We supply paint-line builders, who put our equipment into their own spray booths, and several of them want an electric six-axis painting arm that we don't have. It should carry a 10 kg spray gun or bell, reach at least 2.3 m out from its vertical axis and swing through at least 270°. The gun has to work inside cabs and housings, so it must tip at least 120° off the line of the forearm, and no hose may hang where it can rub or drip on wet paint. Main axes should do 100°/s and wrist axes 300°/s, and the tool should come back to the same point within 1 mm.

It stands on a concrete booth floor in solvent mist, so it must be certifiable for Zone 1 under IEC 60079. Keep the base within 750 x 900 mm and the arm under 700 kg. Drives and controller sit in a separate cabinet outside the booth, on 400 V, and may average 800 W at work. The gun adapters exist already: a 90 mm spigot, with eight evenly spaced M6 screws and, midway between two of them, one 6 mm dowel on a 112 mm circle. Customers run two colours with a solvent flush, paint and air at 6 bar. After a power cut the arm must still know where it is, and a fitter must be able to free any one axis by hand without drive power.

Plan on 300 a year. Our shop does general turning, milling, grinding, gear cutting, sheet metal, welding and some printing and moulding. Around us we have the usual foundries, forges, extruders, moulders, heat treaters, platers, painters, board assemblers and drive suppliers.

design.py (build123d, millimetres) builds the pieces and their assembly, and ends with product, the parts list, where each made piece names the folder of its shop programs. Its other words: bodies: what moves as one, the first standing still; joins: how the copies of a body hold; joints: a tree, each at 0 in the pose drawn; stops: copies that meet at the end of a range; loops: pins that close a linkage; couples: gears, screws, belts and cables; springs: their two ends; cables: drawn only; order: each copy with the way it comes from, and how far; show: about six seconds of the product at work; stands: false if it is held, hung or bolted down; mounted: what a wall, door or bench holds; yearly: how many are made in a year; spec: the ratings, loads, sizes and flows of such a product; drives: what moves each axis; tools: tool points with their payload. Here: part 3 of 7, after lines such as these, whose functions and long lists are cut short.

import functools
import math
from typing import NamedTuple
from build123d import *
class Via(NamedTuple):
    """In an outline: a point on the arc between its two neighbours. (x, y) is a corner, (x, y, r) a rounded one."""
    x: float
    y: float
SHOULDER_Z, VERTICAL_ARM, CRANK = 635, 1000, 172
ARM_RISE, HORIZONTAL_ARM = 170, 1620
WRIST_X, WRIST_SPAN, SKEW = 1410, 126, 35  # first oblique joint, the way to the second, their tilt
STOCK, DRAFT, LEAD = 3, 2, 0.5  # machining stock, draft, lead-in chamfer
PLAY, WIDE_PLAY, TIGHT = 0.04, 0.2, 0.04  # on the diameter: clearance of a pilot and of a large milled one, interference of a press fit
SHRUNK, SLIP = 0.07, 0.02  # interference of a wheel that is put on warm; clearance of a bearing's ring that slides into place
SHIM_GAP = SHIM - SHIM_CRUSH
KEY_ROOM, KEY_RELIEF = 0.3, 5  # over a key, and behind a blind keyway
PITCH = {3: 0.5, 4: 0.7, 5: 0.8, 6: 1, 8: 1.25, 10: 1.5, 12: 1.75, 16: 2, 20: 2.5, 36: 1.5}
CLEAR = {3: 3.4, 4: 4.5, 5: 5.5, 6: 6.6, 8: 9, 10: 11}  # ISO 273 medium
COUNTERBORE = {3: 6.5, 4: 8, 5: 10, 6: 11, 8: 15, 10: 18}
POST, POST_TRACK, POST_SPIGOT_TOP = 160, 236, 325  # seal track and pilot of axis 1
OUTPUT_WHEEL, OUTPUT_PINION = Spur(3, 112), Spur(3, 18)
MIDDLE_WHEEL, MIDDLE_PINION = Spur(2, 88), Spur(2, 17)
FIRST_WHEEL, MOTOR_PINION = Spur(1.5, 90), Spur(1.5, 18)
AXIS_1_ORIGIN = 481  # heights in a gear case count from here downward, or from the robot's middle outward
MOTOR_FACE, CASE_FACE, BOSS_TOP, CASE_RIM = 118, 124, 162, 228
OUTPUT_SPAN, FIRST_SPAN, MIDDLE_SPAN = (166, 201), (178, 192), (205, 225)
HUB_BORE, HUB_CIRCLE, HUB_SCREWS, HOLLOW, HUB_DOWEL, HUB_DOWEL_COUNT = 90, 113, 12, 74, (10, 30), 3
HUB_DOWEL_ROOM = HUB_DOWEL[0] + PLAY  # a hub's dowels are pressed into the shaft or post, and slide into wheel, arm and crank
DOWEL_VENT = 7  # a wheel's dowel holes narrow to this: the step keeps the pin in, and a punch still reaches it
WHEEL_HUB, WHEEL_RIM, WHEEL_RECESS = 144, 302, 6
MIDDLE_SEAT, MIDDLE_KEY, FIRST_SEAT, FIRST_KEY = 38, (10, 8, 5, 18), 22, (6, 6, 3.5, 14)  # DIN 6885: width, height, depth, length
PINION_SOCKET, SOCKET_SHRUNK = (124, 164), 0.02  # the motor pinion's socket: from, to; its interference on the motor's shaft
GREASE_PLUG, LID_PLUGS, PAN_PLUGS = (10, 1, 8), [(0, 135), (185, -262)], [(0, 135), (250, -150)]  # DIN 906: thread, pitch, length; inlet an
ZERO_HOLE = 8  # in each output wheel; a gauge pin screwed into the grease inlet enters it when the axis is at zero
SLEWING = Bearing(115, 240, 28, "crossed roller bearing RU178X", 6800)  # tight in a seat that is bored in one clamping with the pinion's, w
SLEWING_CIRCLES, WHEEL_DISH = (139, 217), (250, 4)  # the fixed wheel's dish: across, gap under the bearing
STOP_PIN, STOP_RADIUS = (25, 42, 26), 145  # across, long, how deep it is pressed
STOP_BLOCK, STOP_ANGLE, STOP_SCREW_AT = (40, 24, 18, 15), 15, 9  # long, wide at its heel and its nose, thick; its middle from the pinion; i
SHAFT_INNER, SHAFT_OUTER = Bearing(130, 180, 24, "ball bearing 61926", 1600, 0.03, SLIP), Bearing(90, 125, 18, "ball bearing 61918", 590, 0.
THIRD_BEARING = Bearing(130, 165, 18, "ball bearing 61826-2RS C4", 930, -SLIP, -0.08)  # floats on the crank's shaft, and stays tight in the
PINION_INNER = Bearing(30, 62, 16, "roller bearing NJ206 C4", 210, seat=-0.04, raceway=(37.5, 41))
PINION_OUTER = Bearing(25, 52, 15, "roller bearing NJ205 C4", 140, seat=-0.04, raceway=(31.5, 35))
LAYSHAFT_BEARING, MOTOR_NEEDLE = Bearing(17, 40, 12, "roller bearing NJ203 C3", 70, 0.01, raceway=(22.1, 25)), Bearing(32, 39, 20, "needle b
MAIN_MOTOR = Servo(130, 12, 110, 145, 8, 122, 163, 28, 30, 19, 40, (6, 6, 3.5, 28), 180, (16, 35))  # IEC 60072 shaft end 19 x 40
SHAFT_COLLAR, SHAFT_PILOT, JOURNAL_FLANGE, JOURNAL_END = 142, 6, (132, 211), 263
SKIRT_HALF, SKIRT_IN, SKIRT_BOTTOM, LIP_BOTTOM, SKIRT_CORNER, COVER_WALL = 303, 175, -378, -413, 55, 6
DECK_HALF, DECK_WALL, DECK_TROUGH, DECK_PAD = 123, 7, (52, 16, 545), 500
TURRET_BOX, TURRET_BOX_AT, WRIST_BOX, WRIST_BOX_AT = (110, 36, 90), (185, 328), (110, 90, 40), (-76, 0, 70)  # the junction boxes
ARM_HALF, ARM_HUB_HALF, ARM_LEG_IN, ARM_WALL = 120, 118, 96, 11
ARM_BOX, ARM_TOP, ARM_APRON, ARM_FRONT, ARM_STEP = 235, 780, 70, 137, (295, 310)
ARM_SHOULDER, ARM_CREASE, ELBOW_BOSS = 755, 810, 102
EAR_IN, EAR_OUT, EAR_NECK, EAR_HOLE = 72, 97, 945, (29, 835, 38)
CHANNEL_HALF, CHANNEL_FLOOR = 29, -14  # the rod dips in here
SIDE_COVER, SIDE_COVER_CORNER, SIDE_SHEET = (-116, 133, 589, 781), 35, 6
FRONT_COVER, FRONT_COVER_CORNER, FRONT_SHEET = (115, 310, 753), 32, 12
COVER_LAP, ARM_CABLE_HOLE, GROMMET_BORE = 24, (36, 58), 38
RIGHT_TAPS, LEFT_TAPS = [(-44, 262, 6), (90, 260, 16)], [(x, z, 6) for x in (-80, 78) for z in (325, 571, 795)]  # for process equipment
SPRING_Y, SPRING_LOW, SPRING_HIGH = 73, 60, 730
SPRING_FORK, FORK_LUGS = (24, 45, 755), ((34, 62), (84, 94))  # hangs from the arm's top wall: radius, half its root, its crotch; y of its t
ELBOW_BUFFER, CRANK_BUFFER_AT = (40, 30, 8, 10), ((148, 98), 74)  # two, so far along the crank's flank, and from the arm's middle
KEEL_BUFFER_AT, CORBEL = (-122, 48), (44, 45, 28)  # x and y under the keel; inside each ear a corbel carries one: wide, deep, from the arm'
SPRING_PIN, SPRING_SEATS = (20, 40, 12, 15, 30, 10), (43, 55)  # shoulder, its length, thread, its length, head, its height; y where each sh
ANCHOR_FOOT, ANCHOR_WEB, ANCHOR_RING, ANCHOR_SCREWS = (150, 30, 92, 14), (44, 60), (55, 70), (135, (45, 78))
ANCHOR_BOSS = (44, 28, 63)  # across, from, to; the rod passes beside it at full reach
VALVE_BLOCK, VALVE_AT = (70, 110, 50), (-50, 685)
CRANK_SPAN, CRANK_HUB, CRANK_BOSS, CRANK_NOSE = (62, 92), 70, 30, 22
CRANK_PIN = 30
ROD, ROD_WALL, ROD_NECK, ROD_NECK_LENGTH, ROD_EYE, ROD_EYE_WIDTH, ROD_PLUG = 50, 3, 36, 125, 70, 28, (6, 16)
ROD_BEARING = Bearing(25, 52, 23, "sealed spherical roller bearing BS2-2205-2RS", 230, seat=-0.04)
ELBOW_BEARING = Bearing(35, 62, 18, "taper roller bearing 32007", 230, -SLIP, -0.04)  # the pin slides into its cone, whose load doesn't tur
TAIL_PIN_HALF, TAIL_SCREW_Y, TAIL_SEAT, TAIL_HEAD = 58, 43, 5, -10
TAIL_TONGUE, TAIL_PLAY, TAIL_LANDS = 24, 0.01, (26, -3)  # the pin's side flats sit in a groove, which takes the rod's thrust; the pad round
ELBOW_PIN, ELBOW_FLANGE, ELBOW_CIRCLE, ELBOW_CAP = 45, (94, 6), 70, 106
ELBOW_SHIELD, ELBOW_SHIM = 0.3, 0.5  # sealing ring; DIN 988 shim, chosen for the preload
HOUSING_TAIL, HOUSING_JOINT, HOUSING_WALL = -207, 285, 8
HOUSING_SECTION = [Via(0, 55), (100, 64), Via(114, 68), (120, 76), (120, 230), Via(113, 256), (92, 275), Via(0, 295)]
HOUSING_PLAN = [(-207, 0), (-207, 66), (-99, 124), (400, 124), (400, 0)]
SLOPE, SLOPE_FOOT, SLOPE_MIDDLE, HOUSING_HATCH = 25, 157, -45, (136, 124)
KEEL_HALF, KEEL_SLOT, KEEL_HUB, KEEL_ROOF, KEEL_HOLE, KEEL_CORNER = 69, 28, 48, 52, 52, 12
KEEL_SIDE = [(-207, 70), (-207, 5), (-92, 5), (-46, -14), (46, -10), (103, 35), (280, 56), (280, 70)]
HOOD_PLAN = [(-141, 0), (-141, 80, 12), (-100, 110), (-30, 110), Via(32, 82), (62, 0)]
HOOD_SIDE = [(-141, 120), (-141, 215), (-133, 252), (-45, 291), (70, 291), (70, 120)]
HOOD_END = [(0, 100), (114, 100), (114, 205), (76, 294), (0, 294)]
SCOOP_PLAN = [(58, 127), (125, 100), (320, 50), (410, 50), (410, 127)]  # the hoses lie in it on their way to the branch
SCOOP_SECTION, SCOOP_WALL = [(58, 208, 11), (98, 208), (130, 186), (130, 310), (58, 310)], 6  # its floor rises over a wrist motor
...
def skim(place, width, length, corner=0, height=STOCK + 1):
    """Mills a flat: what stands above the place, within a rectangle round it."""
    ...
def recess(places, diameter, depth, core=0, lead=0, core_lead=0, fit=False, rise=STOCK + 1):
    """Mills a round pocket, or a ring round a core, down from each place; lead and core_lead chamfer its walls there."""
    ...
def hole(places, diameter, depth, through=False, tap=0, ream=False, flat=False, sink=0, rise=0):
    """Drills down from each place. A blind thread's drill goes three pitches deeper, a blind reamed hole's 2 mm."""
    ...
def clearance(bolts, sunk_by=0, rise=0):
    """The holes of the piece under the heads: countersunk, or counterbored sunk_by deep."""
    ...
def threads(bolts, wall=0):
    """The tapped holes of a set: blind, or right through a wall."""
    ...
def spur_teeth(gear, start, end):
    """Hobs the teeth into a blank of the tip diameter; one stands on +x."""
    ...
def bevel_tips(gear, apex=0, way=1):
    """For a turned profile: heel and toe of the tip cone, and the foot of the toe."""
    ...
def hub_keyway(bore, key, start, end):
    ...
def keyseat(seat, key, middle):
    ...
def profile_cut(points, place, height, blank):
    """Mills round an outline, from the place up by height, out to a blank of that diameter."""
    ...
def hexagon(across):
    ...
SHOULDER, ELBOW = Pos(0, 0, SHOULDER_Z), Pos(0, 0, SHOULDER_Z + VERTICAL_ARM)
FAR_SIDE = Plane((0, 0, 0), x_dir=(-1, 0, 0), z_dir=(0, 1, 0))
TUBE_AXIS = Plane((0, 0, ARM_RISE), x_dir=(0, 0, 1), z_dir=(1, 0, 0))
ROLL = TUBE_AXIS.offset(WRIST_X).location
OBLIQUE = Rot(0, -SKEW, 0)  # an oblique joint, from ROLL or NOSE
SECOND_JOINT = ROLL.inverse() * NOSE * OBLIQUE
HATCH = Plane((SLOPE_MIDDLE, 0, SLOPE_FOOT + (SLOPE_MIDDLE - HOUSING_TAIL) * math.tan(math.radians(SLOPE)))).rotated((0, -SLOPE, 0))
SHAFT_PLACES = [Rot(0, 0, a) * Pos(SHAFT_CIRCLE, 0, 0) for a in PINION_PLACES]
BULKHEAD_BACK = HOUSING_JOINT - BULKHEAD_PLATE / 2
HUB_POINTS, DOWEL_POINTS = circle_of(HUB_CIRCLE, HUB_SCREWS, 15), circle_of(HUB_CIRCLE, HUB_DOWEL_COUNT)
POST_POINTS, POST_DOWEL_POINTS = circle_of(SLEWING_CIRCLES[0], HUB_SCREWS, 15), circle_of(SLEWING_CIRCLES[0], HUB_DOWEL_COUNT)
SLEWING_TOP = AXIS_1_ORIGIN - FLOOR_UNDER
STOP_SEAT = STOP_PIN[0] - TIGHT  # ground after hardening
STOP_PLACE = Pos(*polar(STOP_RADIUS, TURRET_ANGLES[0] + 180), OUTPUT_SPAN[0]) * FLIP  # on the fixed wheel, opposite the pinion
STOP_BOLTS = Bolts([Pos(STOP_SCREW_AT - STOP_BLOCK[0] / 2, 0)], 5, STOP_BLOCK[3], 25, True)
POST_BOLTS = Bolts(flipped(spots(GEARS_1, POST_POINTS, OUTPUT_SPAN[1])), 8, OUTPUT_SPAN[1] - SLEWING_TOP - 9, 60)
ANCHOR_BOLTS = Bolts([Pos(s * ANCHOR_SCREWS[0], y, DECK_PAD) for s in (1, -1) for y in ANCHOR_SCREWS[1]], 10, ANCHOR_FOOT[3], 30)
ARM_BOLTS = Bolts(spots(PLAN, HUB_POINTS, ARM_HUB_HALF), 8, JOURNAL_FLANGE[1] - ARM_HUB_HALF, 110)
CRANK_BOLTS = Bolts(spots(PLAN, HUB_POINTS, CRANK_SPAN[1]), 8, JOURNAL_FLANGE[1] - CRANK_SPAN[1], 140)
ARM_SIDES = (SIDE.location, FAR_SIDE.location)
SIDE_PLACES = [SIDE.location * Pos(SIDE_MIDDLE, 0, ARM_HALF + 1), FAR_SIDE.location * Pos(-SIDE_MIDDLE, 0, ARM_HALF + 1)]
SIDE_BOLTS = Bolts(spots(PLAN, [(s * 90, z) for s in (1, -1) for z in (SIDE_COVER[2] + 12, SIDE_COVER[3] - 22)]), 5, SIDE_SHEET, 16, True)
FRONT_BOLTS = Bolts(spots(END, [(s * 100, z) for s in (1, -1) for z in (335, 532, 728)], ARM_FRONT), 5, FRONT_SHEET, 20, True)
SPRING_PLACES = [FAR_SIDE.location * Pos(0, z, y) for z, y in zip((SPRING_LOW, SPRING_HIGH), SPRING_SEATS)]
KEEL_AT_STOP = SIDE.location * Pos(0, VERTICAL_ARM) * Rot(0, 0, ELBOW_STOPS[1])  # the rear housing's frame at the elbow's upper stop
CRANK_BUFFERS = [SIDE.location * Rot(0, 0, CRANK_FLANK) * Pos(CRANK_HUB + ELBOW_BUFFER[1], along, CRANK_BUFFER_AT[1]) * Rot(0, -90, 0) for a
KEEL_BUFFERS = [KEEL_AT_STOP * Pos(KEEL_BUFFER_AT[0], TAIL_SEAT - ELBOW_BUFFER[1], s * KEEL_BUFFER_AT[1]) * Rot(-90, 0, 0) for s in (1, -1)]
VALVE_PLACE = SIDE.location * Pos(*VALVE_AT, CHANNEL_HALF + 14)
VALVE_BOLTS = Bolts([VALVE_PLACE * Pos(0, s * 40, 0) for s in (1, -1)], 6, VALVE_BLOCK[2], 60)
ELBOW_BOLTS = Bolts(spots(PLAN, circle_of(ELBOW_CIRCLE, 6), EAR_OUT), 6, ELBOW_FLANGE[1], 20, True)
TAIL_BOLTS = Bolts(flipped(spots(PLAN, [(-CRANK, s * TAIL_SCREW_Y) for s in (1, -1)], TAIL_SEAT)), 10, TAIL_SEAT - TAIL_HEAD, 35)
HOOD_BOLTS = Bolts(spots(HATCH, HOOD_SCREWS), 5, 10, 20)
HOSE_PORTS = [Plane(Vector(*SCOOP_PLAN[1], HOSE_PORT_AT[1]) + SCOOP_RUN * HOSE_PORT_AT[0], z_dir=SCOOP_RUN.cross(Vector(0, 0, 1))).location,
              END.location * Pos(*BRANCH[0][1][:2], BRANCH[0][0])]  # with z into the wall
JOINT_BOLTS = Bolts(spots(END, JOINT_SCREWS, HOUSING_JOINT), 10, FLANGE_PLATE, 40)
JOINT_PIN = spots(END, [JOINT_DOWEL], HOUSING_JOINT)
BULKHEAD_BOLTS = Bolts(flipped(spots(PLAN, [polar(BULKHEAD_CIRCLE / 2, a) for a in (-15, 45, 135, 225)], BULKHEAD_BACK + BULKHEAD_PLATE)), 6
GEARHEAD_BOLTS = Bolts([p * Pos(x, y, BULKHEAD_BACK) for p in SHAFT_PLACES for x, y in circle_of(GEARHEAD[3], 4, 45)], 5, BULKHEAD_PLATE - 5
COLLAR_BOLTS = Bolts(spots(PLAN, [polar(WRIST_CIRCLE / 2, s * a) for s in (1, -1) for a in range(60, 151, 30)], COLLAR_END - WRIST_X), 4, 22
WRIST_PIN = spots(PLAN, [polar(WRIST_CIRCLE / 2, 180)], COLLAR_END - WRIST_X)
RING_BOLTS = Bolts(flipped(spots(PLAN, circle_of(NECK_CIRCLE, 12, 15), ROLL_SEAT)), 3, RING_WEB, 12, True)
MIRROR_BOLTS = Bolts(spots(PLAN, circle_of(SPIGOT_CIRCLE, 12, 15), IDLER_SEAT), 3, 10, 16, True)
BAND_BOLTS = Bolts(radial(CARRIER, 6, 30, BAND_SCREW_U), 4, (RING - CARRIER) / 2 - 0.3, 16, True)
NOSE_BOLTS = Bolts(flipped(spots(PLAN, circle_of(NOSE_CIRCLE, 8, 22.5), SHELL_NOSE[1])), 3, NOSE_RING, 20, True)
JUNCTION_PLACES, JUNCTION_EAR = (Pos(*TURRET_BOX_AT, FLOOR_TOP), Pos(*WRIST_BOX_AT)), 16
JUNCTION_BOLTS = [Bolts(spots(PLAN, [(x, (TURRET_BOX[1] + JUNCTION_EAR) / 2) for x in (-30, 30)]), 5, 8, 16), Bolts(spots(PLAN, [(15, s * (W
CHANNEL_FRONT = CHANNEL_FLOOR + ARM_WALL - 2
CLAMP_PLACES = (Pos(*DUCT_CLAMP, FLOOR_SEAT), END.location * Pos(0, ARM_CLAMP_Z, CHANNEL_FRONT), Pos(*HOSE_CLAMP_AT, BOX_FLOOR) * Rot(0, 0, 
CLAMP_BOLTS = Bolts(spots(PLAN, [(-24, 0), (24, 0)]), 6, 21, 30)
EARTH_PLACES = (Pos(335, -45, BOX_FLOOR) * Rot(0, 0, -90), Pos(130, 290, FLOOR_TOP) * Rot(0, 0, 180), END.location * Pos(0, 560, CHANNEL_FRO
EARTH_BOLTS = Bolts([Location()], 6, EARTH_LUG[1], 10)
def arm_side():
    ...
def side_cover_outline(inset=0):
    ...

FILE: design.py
def lower_arm_casting():
    top, inner = VERTICAL_ARM + 60, ARM_HALF - ARM_WALL
    front_view = whole([(0, -130), (ARM_HUB_HALF - 2, -130), (ARM_HUB_HALF - 2, ARM_BOX), (ARM_HALF, ARM_BOX), (ARM_HALF, ARM_CREASE), (EAR_OUT - 1, EAR_NECK), (EAR_OUT - 1, top), (0, top)])
    between_ears = whole([(0, ARM_TOP), (ARM_LEG_IN, ARM_TOP, 8), (ARM_LEG_IN, ARM_CREASE + 10), (EAR_IN, EAR_NECK - 10), (EAR_IN, top), (0, top)])
    hollow = [(-inner, ARM_BOX - 1), (inner, ARM_BOX - 1), (inner, ARM_STEP[0] + 4), (ARM_FRONT - ARM_WALL, ARM_STEP[1] + 5), (ARM_FRONT - ARM_WALL, ARM_TOP - ARM_WALL, 10), (-inner, ARM_TOP - ARM_WALL, 10)]
    with BuildPart() as room:
        slab(hollow, SIDE, -inner, inner)
        slab(box(-130, CHANNEL_FRONT, -CHANNEL_HALF - 9, CHANNEL_HALF + 9, 8), PLAN, ARM_BOX - 1, ARM_TOP, CUT)
        slab([(-130, -130), (130, -130), (130, ARM_APRON), (inner, ARM_APRON), (inner, ARM_BOX), (-130, ARM_BOX)], SIDE, -ARM_LEG_IN, ARM_LEG_IN)
        radius, root, crotch = SPRING_FORK
        lug = [(root, ARM_TOP), (-root, ARM_TOP), (-root, crotch), (-radius, SPRING_HIGH), Via(0, SPRING_HIGH - radius), (radius, SPRING_HIGH), (root, crotch)]
        for start, end in FORK_LUGS:
            slab(lug, FAR_SIDE, start, end, CUT)
        slab(box(-root, root, crotch, ARM_TOP), FAR_SIDE, FORK_LUGS[0][0], ARM_HALF, CUT)
        slab(box(-VALVE_BLOCK[0] / 2, VALVE_BLOCK[0] / 2, -VALVE_BLOCK[1] / 2, VALVE_BLOCK[1] / 2, 6), Plane(VALVE_PLACE), -10, 0, CUT)
        (far, near), y = CRANK_BUFFER_AT
        slab(box(y - ARM_LEG_IN - 4, 22, -22, far - near + 22, 3), Plane(CRANK_BUFFERS[0] * Rot(0, 0, 180)), -25, 0, CUT)
    with BuildPart() as casting:
        slab(arm_side(), SIDE, -ARM_HALF - 1, ARM_HALF + 1)
        slab(front_view, END, -150, 150, KEEP)
        slab(between_ears, END, -150, 150, CUT)
        (x, _), (wide, deep, near), seat = KEEL_BUFFER_AT, CORBEL, TAIL_SEAT - ELBOW_BUFFER[1]
        for s in (1, -1):
            slab(box(x - wide / 2, x + wide / 2, seat - deep, seat, 2), Plane(KEEL_AT_STOP), s * near, s * ARM_LEG_IN)
        for side, place in zip(ARM_SIDES, SIDE_PLACES):
            boss(THIRD_BEARING.outside + 40, ARM_HUB_HALF - 4, ARM_HUB_HALF + STOCK, [side])
            boss(ELBOW_BOSS - 2, EAR_OUT - 4, EAR_OUT + STOCK, [side * Pos(0, VERTICAL_ARM, 0)])
            slab(side_cover_outline(), Plane(place), -2, STOCK)
        slab(box(-FRONT_COVER[0], FRONT_COVER[0], *FRONT_COVER[1:], FRONT_COVER_CORNER), END, ARM_FRONT - 1, ARM_FRONT + STOCK, inset=1)
        add(room.part, mode=CUT)
        slab(box(-130, CHANNEL_FLOOR, -CHANNEL_HALF, CHANNEL_HALF, 5), PLAN, ARM_BOX - 2, ARM_TOP + 1, CUT)
        for place in SIDE_PLACES:
            slab(box(-100, 100, SIDE_COVER[2] + COVER_LAP, SIDE_COVER[3] - COVER_LAP - 10, 20), Plane(place), -ARM_WALL - 3, STOCK, CUT)
        slab(box(-FRONT_COVER[0], FRONT_COVER[0], *FRONT_COVER[1:], 45), END, ARM_FRONT - ARM_WALL - 1, ARM_FRONT + STOCK, CUT, inset=COVER_LAP + 2)
        boss(ARM_CABLE_HOLE[1], ARM_TOP - ARM_WALL - 1, ARM_TOP, [Pos(ARM_CABLE_HOLE[0], 0, 0)], CUT)
        boss(EAR_HOLE[2], -ARM_HALF, ARM_HALF, spots(SIDE, [EAR_HOLE[:2]]), CUT)
        boss(THIRD_BEARING.outside - 16, ARM_LEG_IN, ARM_HALF + STOCK, ARM_SIDES[:1], CUT)
        boss(HOLLOW, ARM_LEG_IN, ARM_HALF + STOCK, ARM_SIDES[1:], CUT)
    return casting.part


def spring_pin_seat(place, depth, wall):
    """The bore carries the pin's shoulder, so that its thread is never bent."""
    recess(lifted([place], depth), SPRING_PIN[0], depth, fit=True, rise=0.5)
    hole([place], SPRING_PIN[2], wall, through=True, tap=PITCH[SPRING_PIN[2]])


def make_lower_arm():
    right, left = ARM_SIDES
    with BuildPart() as arm:
        add(lower_arm_casting())
        for side, place in zip(ARM_SIDES, SIDE_PLACES):
            skim(side * Pos(0, 0, ARM_HUB_HALF), 250, 250)
            skim(side * Pos(0, VERTICAL_ARM, EAR_OUT), 130, 106)
            recess([side * Pos(0, VERTICAL_ARM, EAR_OUT)], ELBOW_PIN, EAR_OUT - EAR_IN + 1, lead=LEAD, fit=True)
            threads(ELBOW_BOLTS.on(side * Pos(0, VERTICAL_ARM, 0)), EAR_OUT - EAR_IN)
            skim(place * Pos(0, sum(SIDE_COVER[2:]) / 2, 0), 290, 220)
            threads(SIDE_BOLTS.on(place), ARM_WALL + 1)
        recess([right * Pos(0, 0, ARM_HUB_HALF)], THIRD_BEARING.housing, THIRD_BEARING.width, lead=1, fit=True)
        recess([left * Pos(0, 0, ARM_HUB_HALF)], HUB_BORE, SHAFT_PILOT + 0.5, lead=LEAD, fit=True)
        threads(ARM_BOLTS.on(left), ARM_HUB_HALF - ARM_LEG_IN)
        hole(spots(FAR_SIDE, DOWEL_POINTS, ARM_HUB_HALF), HUB_DOWEL_ROOM, HUB_DOWEL[1] / 2, ream=True)
        spring_pin_seat(SPRING_PLACES[1], FORK_LUGS[1][1] - SPRING_SEATS[1], SPRING_SEATS[1] - FORK_LUGS[0][0])
        hole(CRANK_BUFFERS, ELBOW_BUFFER[2], 25, through=True, tap=PITCH[ELBOW_BUFFER[2]])
        hole(KEEL_BUFFERS, ELBOW_BUFFER[2], ELBOW_BUFFER[3] + 3, tap=PITCH[ELBOW_BUFFER[2]])
        threads(VALVE_BOLTS, 14)
        for plane, taps, sx in ((SIDE, RIGHT_TAPS, 1), (FAR_SIDE, LEFT_TAPS, -1)):
            for size in sorted({t[2] for t in taps}):
                hole(spots(plane, [(sx * x, z) for x, z, m in taps if m == size], ARM_HALF), size, ARM_HALF - ARM_LEG_IN, through=True, tap=PITCH[size])
        skim(END.location * Pos(0, sum(FRONT_COVER[1:]) / 2, ARM_FRONT), 270, 480)
        threads(FRONT_BOLTS, ARM_WALL)
        for bolts in (CLAMP_BOLTS.on(CLAMP_PLACES[1]), EARTH_BOLTS.on(EARTH_PLACES[2])):
            threads(bolts, CHANNEL_FRONT - CHANNEL_FLOOR)
    return arm.part


def make_arm_side_cover():
    with BuildPart() as cover:
        slab(side_cover_outline(), PLAN, 0, SIDE_SHEET)
        clearance(SIDE_BOLTS)
    return cover.part


def front_cover_outline():
    return box(-FRONT_COVER[0], FRONT_COVER[0], *FRONT_COVER[1:], FRONT_COVER_CORNER)


def make_arm_front_cover():
    with BuildPart() as cover:
        slab(front_cover_outline(), PLAN, 0, FRONT_SHEET)
        clearance(FRONT_BOLTS.within(END.offset(ARM_FRONT).location))
    return cover.part


def anchor_casting():
    """Holds the balance spring above axis 2; harness and hoses pass through its ring."""
    half, near, far, thick = ANCHOR_FOOT
    axis, head = (0, SHOULDER_Z, ANCHOR_RING[0]), (0, SHOULDER_Z + SPRING_LOW, ANCHOR_BOSS[0] / 2 - 2)
    with BuildPart() as casting:
        slab(box(-half, half, near, far, 8), PLAN, DECK_PAD - STOCK, DECK_PAD + thick)
        slab(belt(axis, head), FAR_SIDE, *ANCHOR_WEB)
        slab(whole([(0, DECK_PAD + 1), (110, DECK_PAD + 1), (110, DECK_PAD + thick + 2), (66, DECK_PAD + 34, 30), (ANCHOR_RING[0] - 1, SHOULDER_Z), (0, SHOULDER_Z)]), FAR_SIDE, *ANCHOR_WEB)
        boss(*ANCHOR_BOSS, spots(FAR_SIDE, [head[:2]]))
        boss(ANCHOR_RING[1], *ANCHOR_WEB, [SHOULDER * FAR_SIDE.location], CUT)
    return casting.part


def make_spring_anchor():
    with BuildPart() as anchor:
        add(anchor_casting())
        skim(Pos(0, sum(ANCHOR_FOOT[1:3]) / 2, DECK_PAD) * FLIP, 340, 76)
        hole(flipped(ANCHOR_BOLTS.places), CLEAR[ANCHOR_BOLTS.size], ANCHOR_BOLTS.grip, through=True)
        spring_pin_seat(SHOULDER * SPRING_PLACES[0], ANCHOR_BOSS[2] - SPRING_SEATS[0], SPRING_SEATS[0] - ANCHOR_BOSS[1])
    return anchor.part


def crank_casting():
    inner, outer = CRANK_SPAN
    with BuildPart() as casting:
        slab(belt((0, 0, CRANK_HUB), (-CRANK, 0, CRANK_BOSS + 3)), PLAN, outer + STOCK, inner, taper=DRAFT)
        boss(2 * CRANK_BOSS - 4, inner, CRANK_NOSE - STOCK, [Pos(-CRANK, 0, 0)], taper=DRAFT)
        boss(HOLLOW, outer + STOCK, inner, mode=CUT)
    return casting.part


def make_crank():
    inner, outer = CRANK_SPAN
    with BuildPart() as crank:
        add(crank_casting())
        skim(Pos(-CRANK / 2 + 20, 0, outer), 320, 170)
        recess([Pos(0, 0, outer)], HUB_BORE, SHAFT_PILOT + 0.5, lead=LEAD, fit=True)
        threads(CRANK_BOLTS, outer - inner)
        hole(spots(PLAN, DOWEL_POINTS, outer), HUB_DOWEL_ROOM, HUB_DOWEL[1] / 2, ream=True)
        nose = Pos(-CRANK, 0, CRANK_NOSE) * FLIP
        skim(nose, 70, 70)
        recess([nose], CRANK_PIN, 46, lead=LEAD, fit=True)
    return crank.part


def make_crank_pin():
    r, half, tight = ROD_BEARING.journal / 2, ROD_BEARING.width / 2, (CRANK_PIN + TIGHT) / 2
    with BuildPart() as pin:
        turned([(0, -half - 4), (r, -half - 4, LEAD), (r, -half - 1.3), (r - 0.55, -half - 1.3), (r - 0.55, -half), (r, -half), (r, half), (17, half), (17, CRANK_NOSE),
                (tight, CRANK_NOSE), (tight, CRANK_NOSE + 44, 1), (0, CRANK_NOSE + 44)])
    return pin.part


def make_tail_pin():
    """Carries the rod's upper eye; each end has three flats, and is screwed up into a groove in the tail of the rear housing."""
    r, half, end = ROD_BEARING.journal / 2, ROD_BEARING.width / 2, TAIL_PIN_HALF
    frame = Pos(-CRANK, 0, 0) * SIDE.location
    with BuildPart() as pin:
        turned([(0, -end), (r - 0.1, -end, 1), (r - 0.1, -half - 4), (r, -half - 3), (r, -half - 1.3), (r - 0.55, -half - 1.3), (r - 0.55, -half), (r, -half), (r, half),
                (16, half), (16, half + 8, LEAD), (r - 0.1, half + 8), (r - 0.1, end, 1), (0, end)])
        for s in (1, -1):
            middle = s * (KEEL_SLOT + 24)
            skim(Plane((0, TAIL_SEAT, middle), x_dir=(0, 0, 1), z_dir=(0, 1, 0)).location, 52, 50, height=r - TAIL_SEAT + 0.5)
            for side in (1, -1):
                skim(Plane((side * ((TAIL_TONGUE - TAIL_PLAY) / 2 + 7), TAIL_LANDS[1] - 1, s * (half + 35)), x_dir=(0, 0, 1), z_dir=(0, 1, 0)).location, 50, 14, corner=5, height=TAIL_SEAT + 5)
        clearance(TAIL_BOLTS.within(frame), sunk_by=r + TAIL_HEAD)
    return pin.part


def rod_eye_casting():
    plug, half = ROD / 2 - ROD_WALL - 0.3, ROD_EYE_WIDTH / 2
    along = Plane.YZ
    with BuildPart() as casting:
        boss(ROD_EYE, -half - 1, half + 1)
        turn([(0, 24), (half - 1, 24), (half - 1, 30), (ROD_NECK / 2, 38), (ROD_NECK / 2, ROD_NECK_LENGTH), (0, ROD_NECK_LENGTH)], [along.location])
        slab(box(-ROD / 2, ROD / 2, -ROD / 2, ROD / 2, 5), along, ROD_NECK_LENGTH, ROD_NECK_LENGTH + ROD_PLUG[0])
        slab(box(-plug, plug, -plug, plug, 3), along, ROD_NECK_LENGTH + ROD_PLUG[0], ROD_NECK_LENGTH + sum(ROD_PLUG))
        boss(ROD_BEARING.outside - 8, -half - 1, half + 1, mode=CUT)
    return casting.part


def make_rod_eye():
    half = ROD_EYE_WIDTH / 2
    with BuildPart() as eye:
        add(rod_eye_casting())
        recess([Pos(0, 0, half + 1)], ROD_BEARING.housing, half + 1 + ROD_BEARING.width / 2, lead=LEAD, fit=True, rise=0.5)
    return eye.part


ROD_LENGTH = VERTICAL_ARM - 2 * (ROD_NECK_LENGTH + ROD_PLUG[0])


def make_rod_tube():
    with BuildPart() as tube:
        with BuildSketch():
            RectangleRounded(ROD, ROD, 5)
            RectangleRounded(ROD - 2 * ROD_WALL, ROD - 2 * ROD_WALL, 5 - ROD_WALL, mode=CUT)
        extrude(amount=ROD_LENGTH)
    return tube.part


def make_elbow_pin():
    start, flange = KEEL_HALF - 1 - ELBOW_BEARING.width, ELBOW_FLANGE[0] / 2
    r, body = ELBOW_BEARING.journal / 2, (ELBOW_PIN - PLAY) / 2
    shoulder = KEEL_HALF - 1 + ELBOW_SHIELD + ELBOW_SHIM
    with BuildPart() as pin:
        turned([(0, start), (r, start, 1), (r, shoulder), (body, shoulder, LEAD), (body, EAR_OUT), (flange, EAR_OUT), (flange, EAR_OUT + ELBOW_FLANGE[1], LEAD), (0, EAR_OUT + ELBOW_FLANGE[1])])
        clearance(ELBOW_BOLTS)
    return pin.part


def make_elbow_cap():
    r, grip, top = ELBOW_BOSS / 2, ELBOW_FLANGE[0] / 2 - 0.03, EAR_OUT + ELBOW_FLANGE[1]
    with BuildPart() as cap:
        turned([(0, top), (grip, top), (grip, EAR_OUT + 0.5, LEAD), (r, EAR_OUT + 0.5), (r, ELBOW_CAP, 1), (0, ELBOW_CAP)])
    return cap.part


# ---- Horizontal arm ----
def scoop(grow=0):
    with BuildPart() as body:
        slab(SCOOP_PLAN, PLAN, 150, 330, inset=-grow)
        slab(SCOOP_SECTION, END, 0, 430, KEEP, inset=-grow)
    return body.part


def housing_body(wall=0, end=HOUSING_JOINT + STOCK):
    with BuildPart() as body:
        slab(whole(HOUSING_SECTION), END, HOUSING_TAIL - 1, end, inset=wall)
        slab(whole(HOUSING_PLAN, 1), PLAN, -60, 320, KEEP, inset=wall)
        split(bisect_by=HATCH.offset(-wall - 2 if wall else STOCK), keep=Keep.BOTTOM)
    return body.part


def housing_casting():
    flange = HOUSING_JOINT - 26
    with BuildPart() as keel:
        slab(KEEL_SIDE, SIDE, -KEEL_HALF, KEEL_HALF)
        boss(2 * KEEL_HUB, -KEEL_HALF, KEEL_HALF, [SIDE.location])
        slab(box(HOUSING_TAIL, -CRANK + TAIL_LANDS[0], -KEEL_HALF + 4, KEEL_HALF - 4), PLAN, TAIL_LANDS[1], TAIL_SEAT + 1)
        slab(box(HOUSING_TAIL, 400, -KEEL_HALF, KEEL_HALF, KEEL_CORNER), PLAN, -60, 320, KEEP)
        slab([(HOUSING_TAIL - 1, -60), (HOUSING_TAIL - 1, KEEL_ROOF), (100, KEEL_ROOF, 20), (120, -60)], SIDE, -KEEL_SLOT, KEEL_SLOT, CUT)
    with BuildPart() as room:
        add(housing_body(HOUSING_WALL, flange))
        boss(BULKHEAD - 8, flange - 1, HOUSING_JOINT + STOCK, [TUBE_AXIS.location])
        add(scoop(SCOOP_WALL), mode=CUT)
    with BuildPart() as casting:
        add(housing_body())
        add(keel.part)
        add(scoop(), mode=CUT)
        add(room.part, mode=CUT)
        boss(18, -9, 0, EARTH_PLACES[3:])
        for place in JUNCTION_BOLTS[1].places:
            y = place.position.Y
            slab(box(-WRIST_BOX[0] / 2 + 10, WRIST_BOX[0] / 2 - 10, y - 0.75 * JUNCTION_EAR, y + 0.75 * JUNCTION_EAR, 4), Plane(JUNCTION_PLACES[1]), -8, 0)
        slab(box(-HOUSING_HATCH[0] / 2, HOUSING_HATCH[0] / 2, -HOUSING_HATCH[1] / 2, HOUSING_HATCH[1] / 2, 24), HATCH, -HOUSING_WALL - 3, STOCK, CUT)
        boss(KEEL_HOLE, KEEL_ROOF - 1, KEEL_ROOF + 20, mode=CUT)
        boss(HOSE_PORT, -1, SCOOP_WALL + 1, HOSE_PORTS[:1], CUT)
        boss(ELBOW_BEARING.outside - 10, KEEL_SLOT + HOUSING_WALL, KEEL_HALF, ARM_SIDES, CUT)
    return casting.part


def make_rear_housing():
    face = TUBE_AXIS.offset(HOUSING_JOINT).location
    with BuildPart() as housing:
        add(housing_casting())
        skim(face, 280, 280)
        recess([face], BULKHEAD + WIDE_PLAY, BULKHEAD_PLATE / 2 + 0.2, lead=LEAD, fit=True)
        threads(JOINT_BOLTS, 26)
        hole(JOINT_PIN, 6, 10, ream=True)
        skim(HATCH.location * Pos(-15, 0, 0), 380, 270)
        threads(HOOD_BOLTS, HOUSING_WALL + 2)
        threads(JUNCTION_BOLTS[1].on(JUNCTION_PLACES[1]))
        recess([side * Pos(0, 0, KEEL_HALF) for side in ARM_SIDES], ELBOW_BEARING.housing, ELBOW_BEARING.width + 1, lead=LEAD, fit=True, rise=0.5)
        threads(EARTH_BOLTS.on(EARTH_PLACES[3]))
        skim(Pos(-CRANK, 0, TAIL_SEAT) * FLIP, TAIL_TONGUE, 170, corner=6.5, height=TAIL_SEAT - TAIL_LANDS[1] + 1)
        threads(TAIL_BOLTS)
    return housing.part


def hood_body(wall=0):
    with BuildPart() as body:
        slab(whole(HOOD_PLAN, 1), PLAN, 100, 300, inset=wall)
        slab(shifted(HOOD_SIDE, dx=0.5), SIDE, -130, 130, KEEP, inset=wall)
        slab(whole(HOOD_END), END, -150, 80, KEEP, inset=wall)
    return body.part


def hood_casting():
    with BuildPart() as room:
        add(hood_body(COVER_WALL - 1))
        boss(COUNTERBORE[HOOD_BOLTS.size] + 8, -10, 80, HOOD_BOLTS.places, CUT)
    with BuildPart() as casting:
        add(hood_body())
        add(room.part, mode=CUT)
        split(bisect_by=HATCH.offset(-STOCK))
    return casting.part


def make_hood():
    with BuildPart() as hood:
        add(hood_casting())
        skim(HATCH.location * FLIP, 280, 260)
        clearance(HOOD_BOLTS, sunk_by=55)
    return hood.part


def tube_body(wall=0):
    """Flange, cone, tube, collar and hose branch; with wall, the room inside."""
    section = lambda points, x, inset=0: outline(whole(points), END.offset(x), wall + inset)
    start = HOUSING_JOINT + FLANGE_PLATE if wall else HOUSING_JOINT - STOCK
    with BuildPart() as branch:
        loft([outline(belt(pipe, root), END.offset(x - wall / 5), wall) for x, pipe, root in BRANCH], ruled=True)
        if wall:
            split(bisect_by=END.offset(BRANCH[0][0] + SCOOP_WALL))
    with BuildPart() as body:
        slab(whole(HOUSING_SECTION), END, start, FLANGE_END - wall, inset=wall + 6 * bool(wall))
        loft([section(HOUSING_SECTION, FLANGE_END - wall, 6), section(TUBE_SECTION, CONE_END - wall)], ruled=True)
        if wall:
            boss(HOUSING_PILOT + 2, HOUSING_JOINT - STOCK, start + 1, [TUBE_AXIS.location])
        add(scoop(SCOOP_WALL * bool(wall)), mode=CUT)
        slab(whole(TUBE_SECTION), END, CONE_END - wall, COLLAR_START, inset=wall)
        loft([section(TUBE_SECTION, COLLAR_START), section(COLLAR_SECTION, COLLAR_END)], ruled=True)
        if wall:
            split(bisect_by=END.offset(COLLAR_END - FLANGE_PLATE), keep=Keep.BOTTOM)
        else:
            slab(whole(COLLAR_SECTION), END, COLLAR_END, COLLAR_END + STOCK)
        add(branch.part)
    return body.part


def tube_casting():
    with BuildPart() as room:
        add(tube_body(TUBE_WALL))
        boss(COUNTERBORE[JOINT_BOLTS.size] + 9, 0, 90, JOINT_BOLTS.places, CUT)
        boss(CONDUIT_PORT, -1, SCOOP_WALL + 1, HOSE_PORTS[1:])
        bore, outside, long, strap = CONDUIT_EYE
        for *centre, turned_by in CONDUIT_EYES:
            eye = Pos(*centre) * Rot(0, 0, turned_by) * END.location
            slab(box(-strap / 2, strap / 2, outside / 2 - 2, 100), Plane(eye), -long / 2, long / 2, CUT)
            turn([(bore / 2, -long / 2, 3), (outside / 2, -long / 2, 1), (outside / 2, long / 2, 1), (bore / 2, long / 2, 3)], [eye], CUT)
        boss(HOUSING_PILOT - 2 * STOCK, COLLAR_END - FLANGE_PLATE - 1, COLLAR_END + STOCK, [TUBE_AXIS.location])
    with BuildPart() as tab:
        slab(TAB_SECTION, END, HOUSING_JOINT, FLANGE_END)
        slab(TUBE_TAB, SIDE, -50, 50, KEEP)
    with BuildPart() as casting:
        add(tube_body())
        add(tab.part)
        add(room.part, mode=CUT)
        boss(COUNTERBORE[JOINT_BOLTS.size] + 1, 0, 70, JOINT_BOLTS.heads, CUT)
    return casting.part


def make_arm_tube():
    back, front = TUBE_AXIS.offset(HOUSING_JOINT).location * FLIP, TUBE_AXIS.offset(COLLAR_END).location
    with BuildPart() as tube:
        add(tube_casting())
        skim(back, 290, 280)
        recess([back], BULKHEAD + WIDE_PLAY, BULKHEAD_PLATE / 2, lead=LEAD, fit=True)
        threads(BULKHEAD_BOLTS.on(TUBE_AXIS.location), FLANGE_PLATE - BULKHEAD_PLATE / 2)
        hole(flipped(JOINT_PIN), 6, 8, ream=True)
        hole(flipped(JOINT_BOLTS.places), CLEAR[JOINT_BOLTS.size], JOINT_BOLTS.grip, through=True)
        skim(front, 230, 230)
        recess([front], HOUSING_PILOT, FLANGE_PLATE + 1, lead=1, fit=True)
        threads(COLLAR_BOLTS.on(ROLL))
        hole([ROLL * p for p in WRIST_PIN], 4, 6, ream=True)
    return tube.part


# ---- Wrist shells ----
def shell_body(root):
    """An end shell's skin: from a round end to the band of its oblique joint."""
    diameter, z = root
    with BuildPart() as body:
        with BuildSketch(PLAN.offset(z)):
            Circle(diameter / 2)
        with BuildSketch(Plane(OBLIQUE).offset(-BAND)):
            Circle(RING / 2)
        loft(ruled=True)
        boss(RING, -BAND, STOCK - 1, [OBLIQUE])
        boss(OBLIQUE_BEARING.bore + 8, 0, IDLER_SEAT + STOCK - 1, [OBLIQUE])
    return body.part


def oblique_spigot():
    """The face of an oblique joint, with the spigot for its bearing and the seat of its seal."""
    top, face = OBLIQUE * Pos(0, 0, IDLER_SEAT), OBLIQUE * Pos(0, 0, -JOINT_GAP)
    skim(top, 150, 150)
    recess([top], RING + 6, IDLER_SEAT + JOINT_GAP, core=OBLIQUE_BEARING.bore + 4)
    recess([top], OBLIQUE_BEARING.bore + 30, IDLER_SEAT - OBLIQUE_SEAT + SHIM_GAP, core=OBLIQUE_BEARING.journal, core_lead=LEAD, fit=True)
    recess([face], JOINT_SEAL[1], JOINT_SEAL[2] - CARRIER_SPAN[0] - JOINT_GAP, core=OBLIQUE_BEARING.bore + 4, lead=LEAD, fit=True, rise=0.2)
    threads(MIRROR_BOLTS.on(OBLIQUE))


def zero_mark(diameter, side, height, frame=Location()):
    hole([frame * place for place in radial(diameter, 1, side, height)], *ZERO_MARK, rise=LEAD)


def shell_room(bore, start):
    with BuildPart() as room:
        boss(bore, start, 25)
        boss(SLEEVE_BEARING.outside - 5, -10, IDLER_SEAT + STOCK, [OBLIQUE])
    return room.part


def first_shell_casting():
    with BuildPart() as casting:
        add(shell_body(SHELL_ROOT))
        boss(SHELL_ROOT[0], ROLL_SEAT - STOCK + 1, SHELL_ROOT[1])
        boss(140, SHELL_ROOT[1], SHELL_ROOT[1] + 10)
        add(shell_room(100, ROLL_SEAT - STOCK), mode=CUT)
        boss(123, ROLL_SEAT - STOCK, -40, mode=CUT)
    return casting.part


def make_first_shell():
    back = Pos(0, 0, ROLL_SEAT) * FLIP
    with BuildPart() as shell:
        add(first_shell_casting())
        skim(back, 180, 180)
        recess([back], SHELL_ROOT[0] + 20, SHELL_ROOT[1] - ROLL_SEAT, core=ROLL_SEAL[0] - 2 * WEAR_WALL + TIGHT, fit=True)
        recess([back], SHELL_ROOT[0] + 20, ROLL_BEARING.width + SHIM_GAP, core=ROLL_BEARING.journal, core_lead=LEAD, fit=True)
        recess([back], SLEEVE_ROOM, -37 - ROLL_SEAT, lead=LEAD, fit=True)
        threads(RING_BOLTS)
        oblique_spigot()
        zero_mark(SHELL_ROOT[0] + 2, -90, SHELL_ROOT[1] + 4)
        zero_mark(RING, -90, -3, OBLIQUE)
    return shell.part


def third_shell_casting():
    with BuildPart() as casting:
        add(shell_body((SHELL_NOSE[0] - 1, SHELL_NOSE[1] + 1)))
        boss(SHELL_NOSE[0], SHELL_NOSE[1] - STOCK + 1, SHELL_NOSE[1] + 6)
        add(shell_room(101, SHELL_NOSE[1] - STOCK), mode=CUT)
    return casting.part

def make_third_shell():
    nose = Pos(0, 0, SHELL_NOSE[1]) * FLIP
    with BuildPart() as shell:
        add(third_shell_casting())
        recess([nose], SHELL_NOSE[0] + 2, 0, rise=STOCK + 2)
        recess([nose], FLANGE_BEARING.housing, FLANGE_SEAT + FLANGE_BEARING.width + SHIM_GAP - SHELL_NOSE[1], lead=LEAD, fit=True, rise=0.5)
        threads(NOSE_BOLTS)
        oblique_spigot()
    return shell.part


def middle_body(wall=0):
    """The wedge between the two oblique joints; with wall, the room inside."""
    r, joint = RING / 2 - (wall or 0.6), Plane(OBLIQUE)
    middle = PLAN.offset(WRIST_SPAN / 2)
    with BuildPart() as half:
        with BuildSketch(PLAN.offset(-50)):
            with Locations((-BAND * math.sin(math.radians(SKEW)), 0)):
                Ellipse(r - RING / 2 * (1 - math.cos(math.radians(SKEW))), r)
        extrude(amount=WRIST_SPAN)
        if not wall:
            widest, (wide, high) = -BAND * math.sin(math.radians(SKEW)), SHELL_SEAM
            slab(box(widest - wide / 2, widest + wide / 2, -r - high, r + high), PLAN, -50, WRIST_SPAN - 50)
        split(bisect_by=joint.offset(CARRIER_SPAN[1] + 8 if wall else BAND))
        if wall:
            boss(2 * bevel_tips(MIRROR_BEVEL)[0][0] + 3, -STOCK, CARRIER_SPAN[1] + 9, [OBLIQUE])
        else:
            boss(RING, JOINT_GAP - STOCK + 1, BAND, [OBLIQUE])
        split(bisect_by=middle, keep=Keep.BOTTOM)
        mirror(about=middle)
    return half.part


def middle_shell_casting():
    with BuildPart() as casting:
        add(middle_body())
        add(middle_body(5.5), mode=CUT)
    return casting.part


def make_middle_shell():
    with BuildPart() as shell:
        add(middle_shell_casting())
        for joint in (OBLIQUE, SECOND_JOINT):
            face = joint * Pos(0, 0, JOINT_GAP) * FLIP
            skim(face, 200, 200)
            recess([face], CARRIER + PLAY, CARRIER_SPAN[1] - JOINT_GAP, lead=LEAD, fit=True)
            clearance(BAND_BOLTS.on(joint), rise=1)
        zero_mark(RING, -90, 2.5, OBLIQUE)
    return shell.part


# ---- Main gear trains ----
def make_output_wheel():
    (start, end), hub, rim = OUTPUT_SPAN, WHEEL_HUB / 2, WHEEL_RIM / 2
    near, far = start + WHEEL_RECESS, end - WHEEL_RECESS
    with BuildPart() as wheel:
        turn([(HUB_BORE / 2, start, LEAD), (hub, start), (hub, near), (rim, near), (rim, start), (OUTPUT_WHEEL.tip, start),
              (OUTPUT_WHEEL.tip, end), (rim, end), (rim, far), (hub, far), (hub, end), (HUB_BORE / 2, end, LEAD)])
        hole(spots(PLAN, HUB_POINTS, end), CLEAR[8], end - start, through=True, rise=LEAD)
        hole(flipped(spots(PLAN, DOWEL_POINTS, start)), HUB_DOWEL_ROOM, HUB_DOWEL[1] / 2, ream=True, rise=LEAD)
        hole(flipped(spots(PLAN, DOWEL_POINTS, start)), DOWEL_VENT, end - start, through=True, rise=LEAD)
        hole(spots(PLAN, LID_PLUGS[:1], end), ZERO_HOLE, end - start, through=True, ream=True, rise=LEAD)
        spur_teeth(OUTPUT_WHEEL, start, end)
    return wheel.part


def make_fixed_wheel():
    """The output wheel of axis 1; the slewing bearing lies in its dish."""
    (start, end), bore, hub, dish = OUTPUT_SPAN, SLEWING.bore / 2, POST / 2, WHEEL_DISH[0] / 2
    seat = SLEWING_TOP + SLEWING.width
    with BuildPart() as wheel:
        turn([(bore, seat, LEAD), (hub, seat), (hub, seat + WHEEL_DISH[1]), (dish, seat + WHEEL_DISH[1]), (dish, start),
              (OUTPUT_WHEEL.tip, start), (OUTPUT_WHEEL.tip, end), (bore, end, LEAD)])
        for points, diameter, ream in ((POST_POINTS, CLEAR[POST_BOLTS.size], False), (PAN_PLUGS[:1], ZERO_HOLE, True)):
            hole(spots(PLAN, points, end), diameter, end - start, through=True, ream=ream, rise=LEAD)
        hole(spots(PLAN, POST_DOWEL_POINTS, end), HUB_DOWEL_ROOM, HUB_DOWEL[1] / 2, ream=True, rise=LEAD)
        hole(spots(PLAN, [*POST_DOWEL_POINTS, tuple(STOP_PLACE.position)[:2]], end), DOWEL_VENT, end - start, through=True, rise=LEAD)
        hole([STOP_PLACE], STOP_SEAT, STOP_PIN[2], ream=True, rise=LEAD)
        spur_teeth(OUTPUT_WHEEL, start, end)
    return wheel.part


def make_stop_pin():
    """Tough, not hardened: it bends before it breaks."""
    diameter, length, depth = STOP_PIN
    with BuildPart() as pin:
        turned([(0, -depth), (diameter / 2, -depth, 1), (diameter / 2, length - depth, LEAD), (0, length - depth)])
    return pin.part


def stop_block_outline():
    length, heel, nose, _ = STOP_BLOCK
    return [(-length / 2, -heel / 2), (length / 2, -nose / 2), (length / 2, nose / 2), (-length / 2, heel / 2)]


def make_stop_block():
    with BuildPart() as block:
        slab(stop_block_outline(), PLAN, 0, STOP_BLOCK[3])
        clearance(STOP_BOLTS)
    return block.part


def make_wheel_sleeve():
    """Pressed into the fixed wheel and the slewing bearing: it holds the wheel while the turret is lowered, and centres both on the post."""
    start, end, bore, r = AXIS_1_ORIGIN - POST_SPIGOT_TOP, OUTPUT_SPAN[1] - LEAD, HUB_BORE / 2, SLEWING.journal / 2
    with BuildPart() as sleeve:
        turned([(bore, start, LEAD), (r, start, 1), (r, end, LEAD), (bore, end, 1)])
    return sleeve.part


def keyed_wheel(gear, span, seat, key):
    start, end = span
    with BuildPart() as wheel:
        turned([(seat / 2, start, LEAD), (gear.tip, start, LEAD), (gear.tip, end, LEAD), (seat / 2, end, LEAD)])
        hub_keyway(seat, key, start, end)
        spur_teeth(gear, start, end)
    return wheel.part


def make_middle_wheel():
    return keyed_wheel(MIDDLE_WHEEL, MIDDLE_SPAN, MIDDLE_SEAT, MIDDLE_KEY)


def make_first_wheel():
    return keyed_wheel(FIRST_WHEEL, FIRST_SPAN, FIRST_SEAT, FIRST_KEY)


def make_output_pinion():
    inner, outer, seat, collar = PINION_INNER.journal / 2, PINION_OUTER.journal / 2, (MIDDLE_SEAT + SHRUNK) / 2, MIDDLE_SEAT / 2 + 3
    start, end, shoulder = OUTPUT_SPAN[0] - 2, OUTPUT_SPAN[1] + 2, CASE_RIM + 1
    first, last, near, far = BOSS_TOP - PINION_INNER.width, shoulder + PINION_OUTER.width, inner + 4, outer + 3.5
    with BuildPart() as shaft:
        turned([(0, first), (inner, first, 1), (inner, BOSS_TOP), (near, BOSS_TOP), (near, start), (OUTPUT_PINION.tip, start, LEAD), (OUTPUT_PINION.tip, end, LEAD),
                (collar, end), (collar, MIDDLE_SPAN[0]), (seat, MIDDLE_SPAN[0]), (seat, MIDDLE_SPAN[1] + 1, LEAD), (far, MIDDLE_SPAN[1] + 1), (far, shoulder), (outer, shoulder),
                (outer, last, 1), (0, last)])
        keyseat(MIDDLE_SEAT, MIDDLE_KEY, sum(MIDDLE_SPAN) / 2)
        spur_teeth(OUTPUT_PINION, start, end)
    return shaft.part


def make_layshaft():
    journal, seat, step, collar = LAYSHAFT_BEARING.journal / 2, (FIRST_SEAT + TIGHT) / 2, 10.5, 14
    start, end, shoulder = MIDDLE_SPAN[0] - 2, MIDDLE_SPAN[1] + 2, CASE_RIM + 1
    first, last = BOSS_TOP - LAYSHAFT_BEARING.width, shoulder + LAYSHAFT_BEARING.width
    with BuildPart() as shaft:
        turned([(0, first), (journal, first, 1), (journal, BOSS_TOP), (step, BOSS_TOP), (step, FIRST_SPAN[0] - 3), (seat, FIRST_SPAN[0] - 2), (seat, FIRST_SPAN[1]),
                (collar, FIRST_SPAN[1]), (collar, start), (MIDDLE_PINION.tip, start, LEAD), (MIDDLE_PINION.tip, end, LEAD), (step, end), (step, shoulder),
                (journal, shoulder), (journal, last, 1), (0, last)])
        keyseat(FIRST_SEAT, FIRST_KEY, sum(FIRST_SPAN) / 2 - LEAD)
        spur_teeth(MIDDLE_PINION, start, end)
    return shaft.part


def keyed_socket(shaft, key, mouth, depth, play=PLAY / 2):
    """The inside of a turned socket for a keyed shaft, from its floor out; the keyway runs out in a relief."""
    r, relief, floor = (shaft + play) / 2, shaft / 2 - key[2] + key[1] + KEY_ROOM + LEAD, mouth + depth
    return [(0, floor), (relief, floor, LEAD), (relief, floor - KEY_RELIEF, LEAD), (r, floor - KEY_RELIEF), (r, mouth, LEAD)]


def lock_place(shaft, lock):
    """The head of a set screw whose tip bears on a shaft, square to its key."""
    return radial(shaft + 2 * lock[1], 1, 90, lock[2])[0]


def lock_thread(outside, shaft, lock):
    hole(radial(outside, 1, 90, lock[2]), lock[0], (outside - shaft) / 2 + 1, through=True, tap=PITCH[lock[0]])


def make_motor_pinion():
    """Shrunk on the motor's shaft; its socket runs in a needle bearing in the gear case, close behind the teeth."""
    (mouth, shoulder), track, neck = PINION_SOCKET, MOTOR_NEEDLE.journal / 2, MOTOR_PINION.radius - 2.5
    start, end, depth = FIRST_SPAN[0] - 1, FIRST_SPAN[1] + 1, MOTOR_FACE + MAIN_MOTOR.stickout + 2 - mouth
    with BuildPart() as pinion:
        turned([*keyed_socket(MAIN_MOTOR.shaft, MAIN_MOTOR.key, mouth, depth, -SOCKET_SHRUNK), (track, mouth, LEAD), (track, shoulder, 2), (neck, shoulder), (neck, start),
                (MOTOR_PINION.tip, start), (MOTOR_PINION.tip, end, LEAD), (0, end)])
        hub_keyway(MAIN_MOTOR.shaft, MAIN_MOTOR.key, mouth, mouth + depth - KEY_RELIEF)
        spur_teeth(MOTOR_PINION, start, end)
    return pinion.part


def hollow_shaft(face):
    """Output shaft of axis 2 or 3, from the face of the arm or crank to its wheel. Its bearing passes over the slimmer seal track and is pressed on beforehand."""
    bore, pilot, track, r, collar = HOLLOW / 2, (HUB_BORE - PLAY) / 2, THIRD_BEARING.journal / 2, SHAFT_INNER.journal / 2, SHAFT_COLLAR / 2
    step, seat, end = BOSS_TOP - SHAFT_INNER.width, OUTPUT_SPAN[0], sum(OUTPUT_SPAN) / 2
    with BuildPart() as shaft:
        turned([(bore, face - SHAFT_PILOT, 1), (pilot, face - SHAFT_PILOT, LEAD), (pilot, face), (track, face, 1), (track, step - 1), (r, step), (r, BOSS_TOP), (collar, BOSS_TOP),
                (collar, seat, LEAD), (pilot, seat), (pilot, end, 1), (bore, end, 1)])
        hole(spots(PLAN, HUB_POINTS, seat), CLEAR[8], seat - face, through=True)
        hole([*spots(PLAN, DOWEL_POINTS, seat), *flipped(spots(PLAN, DOWEL_POINTS, face))], HUB_DOWEL[0], HUB_DOWEL[1] / 2, ream=True)
    return shaft.part


def make_arm_shaft():
    return hollow_shaft(ARM_HUB_HALF)


def make_crank_shaft():
    return hollow_shaft(CRANK_SPAN[1])


def make_outer_journal():
    bore, pilot, r, flange = HOLLOW / 2, (HUB_BORE - PLAY) / 2, SHAFT_OUTER.journal / 2, JOURNAL_FLANGE[0] / 2
    start, seat, heads, shoulder = sum(OUTPUT_SPAN) / 2 + 1, OUTPUT_SPAN[1], JOURNAL_FLANGE[1], CASE_RIM + 1
    track, step = (SHAFT_OUTER.bore - SLIP) / 2, shoulder + SHAFT_OUTER.width
    with BuildPart() as journal:
        turned([(bore, start, 1), (pilot, start, 1), (pilot, seat), (flange, seat, LEAD), (flange, heads, LEAD), (r + 4, heads), (r + 4, shoulder), (r, shoulder),
                (r, step), (track, step + 1), (track, JOURNAL_END, 1), (bore, JOURNAL_END, 1)])
        hole(spots(PLAN, HUB_POINTS, heads), CLEAR[8], heads - seat, through=True)
    return journal.part


# ---- Wrist drive in the horizontal arm ----
def make_bulkhead():
    back, front = BULKHEAD_BACK, BULKHEAD_BACK + BULKHEAD_PLATE
    with BuildPart() as plate:
        turned([(BULKHEAD_HOLE / 2, back, 1), (BULKHEAD / 2, back, LEAD), (BULKHEAD / 2, front, LEAD), (BULKHEAD_HOLE / 2, front, 1)])
        side, floor, corner = SCOOP_SECTION[0]
        skim(Pos(floor - ARM_RISE + 40, -side - 35, front) * FLIP, 80, 70, corner, BULKHEAD_PLATE + 1)
        recess(flipped(lifted(SHAFT_PLACES, back)), GEARHEAD[2] + PLAY, BULKHEAD_PLATE + 0.5, lead=LEAD, fit=True, rise=0.5)
        clearance(BULKHEAD_BOLTS)
        clearance(GEARHEAD_BOLTS, sunk_by=BULKHEAD_PLATE - GEARHEAD_BOLTS.grip)
    return plate.part


def drive_hexagon(start, way, across, length=HEX_LENGTH):
    """Mills the hexagon on a shaft's end, from its shoulder at start."""
    profile_cut(hexagon(across), Pos(0, 0, start) * (FLIP if way < 0 else Location()), length, NEEDLE.bore)


def make_coupling():
    (outside, mouth, shoulder), shaft, stub = COUPLING, GEARHEAD[4], NEEDLE.bore / 2 - LEAD
    depth = BULKHEAD_BACK + GEARHEAD[5] + 3 - mouth
    with BuildPart() as coupling:
        turned([*keyed_socket(shaft, WRIST_MOTOR.key, mouth, depth), (outside / 2, mouth, LEAD), (outside / 2, shoulder, 1), (stub, shoulder),
                (stub, shoulder + HEX_LENGTH, 1.5), (0, shoulder + HEX_LENGTH)])
        drive_hexagon(shoulder, 1, DRIVE_HEX + TIGHT)
        lock_thread(outside, shaft, COUPLING_LOCK)
        hub_keyway(shaft, WRIST_MOTOR.key, mouth, mouth + depth - KEY_RELIEF)
    return coupling.part


PINION_SHOULDER = HOUSING_BACK - 4
DRIVE_SPAN = (COUPLING[2], WRIST_X + PINION_SHOULDER - 1)  # pressed on its coupling, the shaft slides on its pinion as the arm warms


def make_drive_shaft():
    (outside, wall), (start, end), socket = DRIVE_SHAFT, DRIVE_SPAN, DRIVE_HEX
    with BuildPart() as shaft:
        turn([(outside / 2 - wall, start), (outside / 2, start), (outside / 2, end), (outside / 2 - wall, end)])
        hole([Pos(0, 0, end)], outside - 2 * wall, wall, through=True, sink=SHAFT_MOUTH)
        for a, b in ((start, start + HEX_LENGTH + 2), (end - max(TAIL_HEXES) - 2, end)):
            CUTS.append(("broach", Location(), dict(section={"type": "polygon", "outline": hexagon(socket)}, start=a, end=b)))
            slab(hexagon(socket), PLAN, a, b, CUT)
    return shaft.part
